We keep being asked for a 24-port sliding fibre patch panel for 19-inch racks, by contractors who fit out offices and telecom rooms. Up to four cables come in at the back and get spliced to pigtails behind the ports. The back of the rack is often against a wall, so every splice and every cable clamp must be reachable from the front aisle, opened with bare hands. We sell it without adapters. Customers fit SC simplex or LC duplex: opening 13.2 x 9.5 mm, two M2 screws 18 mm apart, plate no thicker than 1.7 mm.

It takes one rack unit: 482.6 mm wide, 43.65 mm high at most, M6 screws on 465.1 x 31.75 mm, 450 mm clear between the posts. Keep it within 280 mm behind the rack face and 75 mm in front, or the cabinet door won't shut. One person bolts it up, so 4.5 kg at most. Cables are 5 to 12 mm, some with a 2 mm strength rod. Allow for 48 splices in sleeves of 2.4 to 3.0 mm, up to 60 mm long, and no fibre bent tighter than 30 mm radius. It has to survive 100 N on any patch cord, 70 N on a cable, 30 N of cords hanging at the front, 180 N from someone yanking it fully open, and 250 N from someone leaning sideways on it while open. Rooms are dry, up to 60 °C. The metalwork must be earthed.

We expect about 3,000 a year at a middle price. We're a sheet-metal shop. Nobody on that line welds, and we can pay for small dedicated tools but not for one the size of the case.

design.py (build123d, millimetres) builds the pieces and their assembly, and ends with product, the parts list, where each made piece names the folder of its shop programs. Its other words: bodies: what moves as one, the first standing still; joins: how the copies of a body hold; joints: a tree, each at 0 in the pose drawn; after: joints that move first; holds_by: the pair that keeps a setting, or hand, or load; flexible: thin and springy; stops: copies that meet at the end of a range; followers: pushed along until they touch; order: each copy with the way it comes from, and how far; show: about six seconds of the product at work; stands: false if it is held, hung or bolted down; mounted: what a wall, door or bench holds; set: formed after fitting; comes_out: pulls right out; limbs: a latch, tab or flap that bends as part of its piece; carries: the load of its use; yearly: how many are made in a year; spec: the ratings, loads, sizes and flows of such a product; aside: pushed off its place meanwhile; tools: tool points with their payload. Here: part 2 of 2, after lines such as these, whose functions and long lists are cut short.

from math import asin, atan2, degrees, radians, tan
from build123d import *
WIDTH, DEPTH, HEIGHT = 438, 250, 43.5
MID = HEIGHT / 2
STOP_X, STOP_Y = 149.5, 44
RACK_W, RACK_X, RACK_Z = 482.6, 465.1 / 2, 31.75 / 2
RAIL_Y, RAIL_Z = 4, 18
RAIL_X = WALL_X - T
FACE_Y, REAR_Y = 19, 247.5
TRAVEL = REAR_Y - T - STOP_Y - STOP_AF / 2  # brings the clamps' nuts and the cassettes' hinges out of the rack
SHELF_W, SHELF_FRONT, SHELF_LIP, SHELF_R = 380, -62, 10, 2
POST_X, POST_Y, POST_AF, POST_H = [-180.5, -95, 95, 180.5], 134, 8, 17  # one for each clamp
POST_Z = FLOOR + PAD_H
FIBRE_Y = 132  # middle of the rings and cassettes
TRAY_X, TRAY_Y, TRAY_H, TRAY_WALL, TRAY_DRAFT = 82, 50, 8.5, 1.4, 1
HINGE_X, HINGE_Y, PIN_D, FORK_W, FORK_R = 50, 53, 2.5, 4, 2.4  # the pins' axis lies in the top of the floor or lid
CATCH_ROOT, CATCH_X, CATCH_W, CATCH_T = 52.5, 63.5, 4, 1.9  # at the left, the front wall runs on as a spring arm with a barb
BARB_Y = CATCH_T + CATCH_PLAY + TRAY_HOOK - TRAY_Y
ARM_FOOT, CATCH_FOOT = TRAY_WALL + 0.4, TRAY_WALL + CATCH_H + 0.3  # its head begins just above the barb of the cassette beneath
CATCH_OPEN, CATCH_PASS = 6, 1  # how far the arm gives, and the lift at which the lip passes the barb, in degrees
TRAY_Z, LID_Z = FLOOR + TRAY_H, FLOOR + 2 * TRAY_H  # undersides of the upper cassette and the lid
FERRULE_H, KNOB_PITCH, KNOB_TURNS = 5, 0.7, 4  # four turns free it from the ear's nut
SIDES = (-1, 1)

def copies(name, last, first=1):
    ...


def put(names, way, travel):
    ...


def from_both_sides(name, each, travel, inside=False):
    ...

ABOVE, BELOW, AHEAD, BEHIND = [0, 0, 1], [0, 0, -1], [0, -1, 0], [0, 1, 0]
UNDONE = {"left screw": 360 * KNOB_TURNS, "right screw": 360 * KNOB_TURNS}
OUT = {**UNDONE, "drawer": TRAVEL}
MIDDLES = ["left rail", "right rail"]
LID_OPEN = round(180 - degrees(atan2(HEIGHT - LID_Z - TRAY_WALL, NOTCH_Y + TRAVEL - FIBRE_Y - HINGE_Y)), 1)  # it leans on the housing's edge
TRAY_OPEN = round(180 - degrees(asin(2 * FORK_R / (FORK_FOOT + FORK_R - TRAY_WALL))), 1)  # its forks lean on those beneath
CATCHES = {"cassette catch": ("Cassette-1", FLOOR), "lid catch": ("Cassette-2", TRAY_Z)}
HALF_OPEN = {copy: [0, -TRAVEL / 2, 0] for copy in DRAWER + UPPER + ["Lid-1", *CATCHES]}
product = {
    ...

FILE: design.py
    "joints": [
        {"name": "drawer", "type": "slide", "on": "housing", "moves": "drawer", "at": [0, DEPTH / 2, RAIL_Z], "axis": AHEAD,
         "range": [0, TRAVEL], "after": UNDONE},
        *[{"name": name, "type": "slide", "on": "housing", "moves": name, "at": [s * RAIL_X, DEPTH / 2, RAIL_Z], "axis": AHEAD,
           "range": [0, TRAVEL / 2], "after": OUT} for name, s in zip(MIDDLES, SIDES)],
        # the screws ride on the drawer and stay captive; what they come out of are the ears' nuts, on the housing
        *[{"name": name, "type": "screw", "on": "drawer", "moves": name, "at": [s * RACK_X, 0, MID], "axis": AHEAD,
           "pitch": KNOB_PITCH, "range": [0, UNDONE[name]], "comes_out": True, "holds_by": [f"Thumb screw-{n}", f"Ear nut-{n}"]}
          for n, (name, s) in enumerate(zip(UNDONE, SIDES), 1)],
        {"name": "cassette", "type": "hinge", "on": "drawer", "moves": "cassette", "at": [0, FIBRE_Y + HINGE_Y, TRAY_Z + TRAY_WALL],
         "axis": [-1, 0, 0], "range": [0, TRAY_OPEN], "after": OUT},
        {"name": "lid", "type": "hinge", "on": "cassette", "moves": "lid", "at": [0, FIBRE_Y + HINGE_Y, LID_Z + TRAY_WALL],
         "axis": [-1, 0, 0], "range": [0, LID_OPEN], "after": OUT},
    ],
    "limbs": [{"name": name, "of": copy, "box": [[-CATCH_X - CATCH_W - 0.5, -TRAY_Y - 1, ARM_FOOT - 0.2], [-CATCH_ROOT, BARB_Y + 0.05, 2 * TRAY_H]],
               "at": [-CATCH_ROOT, FIBRE_Y - TRAY_Y + CATCH_T / 2, z + TRAY_H / 2], "axis": ABOVE, "range": [0, CATCH_OPEN]}
              for name, (copy, z) in CATCHES.items()],
    "followers": [{"joint": name, "between": [name, held], "toward": -1} for name, held in zip(CATCHES, ("Cassette-2", "Lid-1"))],
    "stops": [{"joint": "drawer", "at": 0, "between": ["Wing-1", "Ear-1"]},
              {"joint": "drawer", "at": TRAVEL, "between": ["Rear panel-1", "Drawer stop-1"]},
              {"joint": "cassette", "at": 0, "between": ["Cassette-2", "Cassette-1"]},
              {"joint": "cassette", "at": TRAY_OPEN, "between": ["Cassette-2", "Cassette-1"]},
              {"joint": "lid", "at": 0, "between": ["Lid-1", "Cassette-2"]},
              {"joint": "lid", "at": LID_OPEN, "between": ["Lid-1", "Housing-1"]}],
    "order": [
        {"group": "drawer", "steps": [
            {"put": ["Drawer-1"]},
            put(copies("Clamp stud", 8) + ["Earth stud-1"], BELOW, 35),
            *from_both_sides("Inner rail", 1, 40),
            put(copies("Wing", 2), AHEAD, 45),
            *from_both_sides("Inner rivet", 2, 15),
            *from_both_sides("Wing rivet", 1, 15),
            put(["Ferrule-1", "Thumb screw-1"], AHEAD, 15),
            put(["Ferrule-2", "Thumb screw-2"], AHEAD, 15),
            put(["Adapter panel-1", "Rear panel-1"], ABOVE, 45),
            put(copies("Panel screw", 8, 3), BELOW, 10),
            *from_both_sides("Panel screw", 1, 10),
            *from_both_sides("Wing screw", 1, 10),
            put(copies("Grommet", 5), BEHIND, 10),
            put(copies("Clamp saddle", 4) + copies("Post", 4) + copies("Half ring", 2) + ["Cassette-1", "Earth washer-1"], ABOVE, 45),
            put(copies("Post foot screw", 4), BELOW, 15),
            put(copies("Clamp strap", 4) + copies("Washer", 4) + copies("Sleeve holder", 2), ABOVE, 40),
            put(copies("Clamp nut", 8) + ["Earth nut-1"], ABOVE, 40),
            put(copies("Post screw", 4) + copies("Ring screw", 2) + copies("Cassette screw", 2), ABOVE, 45),
            put(["Cassette-2"], ABOVE, 35),
            put(copies("Sleeve holder", 4, 3), ABOVE, 35),
            put(["Lid-1"], ABOVE, 35),
            put(["Shelf-1"], BELOW, 20),
            put(copies("Shelf screw", 4), BELOW, 10)]},
        *[{"group": f"ear {n}", "steps": [{"put": [f"Ear-{n}"]}, put([f"Ear nut-{n}"], BEHIND, 60)]} for n in (1, 2)],
        {"put": ["Housing-1"]},
        put(["Earth stud-2"], [1, 0, 0], 15),
        put(["@ear 1"], [-1, 0, 0], 30),
        put(["@ear 2"], [1, 0, 0], 30),
        put(["Outer rail-1", "Middle rail-1", "Rail cap-1"], [1, 0, 0], 30),
        put(["Outer rail-2", "Middle rail-2", "Rail cap-2"], [-1, 0, 0], 30),
        *from_both_sides("Ear rivet", 2, 20, inside=True),
        *from_both_sides("Outer rivet", 2, 20, inside=True),
        put(["Earth washer-2"], [-1, 0, 0], 20),
        put(["Earth nut-2"], [-1, 0, 0], 20),
        put(["@drawer"], AHEAD, DEPTH + 10),
        {"put": copies("Drawer stop", 2), "path": [[0, 0, -2], [0, -STOP_Y, 0], [0, 0, 30]], "aside": HALF_OPEN},
        put(copies("Stop screw", 2), ABOVE, 10),
    ],
    "show": [{"move": UNDONE, "seconds": 0.8}, {"move": {"drawer": TRAVEL, **dict.fromkeys(MIDDLES, TRAVEL / 2)}, "seconds": 1.1},
             *[{"move": {joint: angle}, "seconds": seconds} for joint, wide in (("lid", LID_OPEN), ("cassette", TRAY_OPEN))
               for angle, seconds in ((CATCH_PASS, 0.2), (wide, 0.7), (0, 0.6))],
             {"move": dict.fromkeys(["drawer", *MIDDLES], 0), "seconds": 1}, {"move": dict.fromkeys(UNDONE, 0), "seconds": 0.6}],
    "carries": [{"on": ["Shelf-1"], "newtons": 30}],
    "stands": False,
    "mounted": ["Ear-1", "Ear-2"],
    "spec": {"size": [RACK_W, DEPTH - SHELF_FRONT, 44], "watts": 0, "ip": 20, "celsius": [-10, 60],
             "grams": 3800,
             "loads": [{"on": "Adapter panel-1", "newtons": 100, "way": AHEAD, "at": [0, FACE_Y, MID]},  # a pull on a patch cord
                       {"on": "Adapter panel-1", "newtons": 250, "way": [1, 0, 0], "at": [0, FACE_Y, MID]},  # a lean on the drawer
                       {"on": "Post-1", "newtons": 70, "way": BEHIND, "at": [POST_X[0], POST_Y, POST_Z + POST_H / 2]},  # on a cable
                       {"joint": "drawer", "newtons": 180}],  # both hands, against the stops
             "mates": [["Ear-1", "rack 19 1U"]],
             # the drawer opens by hand; its stop screws and earth nut, or the four rack screws, take a tool if it is to come right out
             "swap": {"pull": AHEAD, "grip": "Thumb screw-1", "release": "left screw", "tools": True, "undo": copies("Thumb screw", 2)}},
}
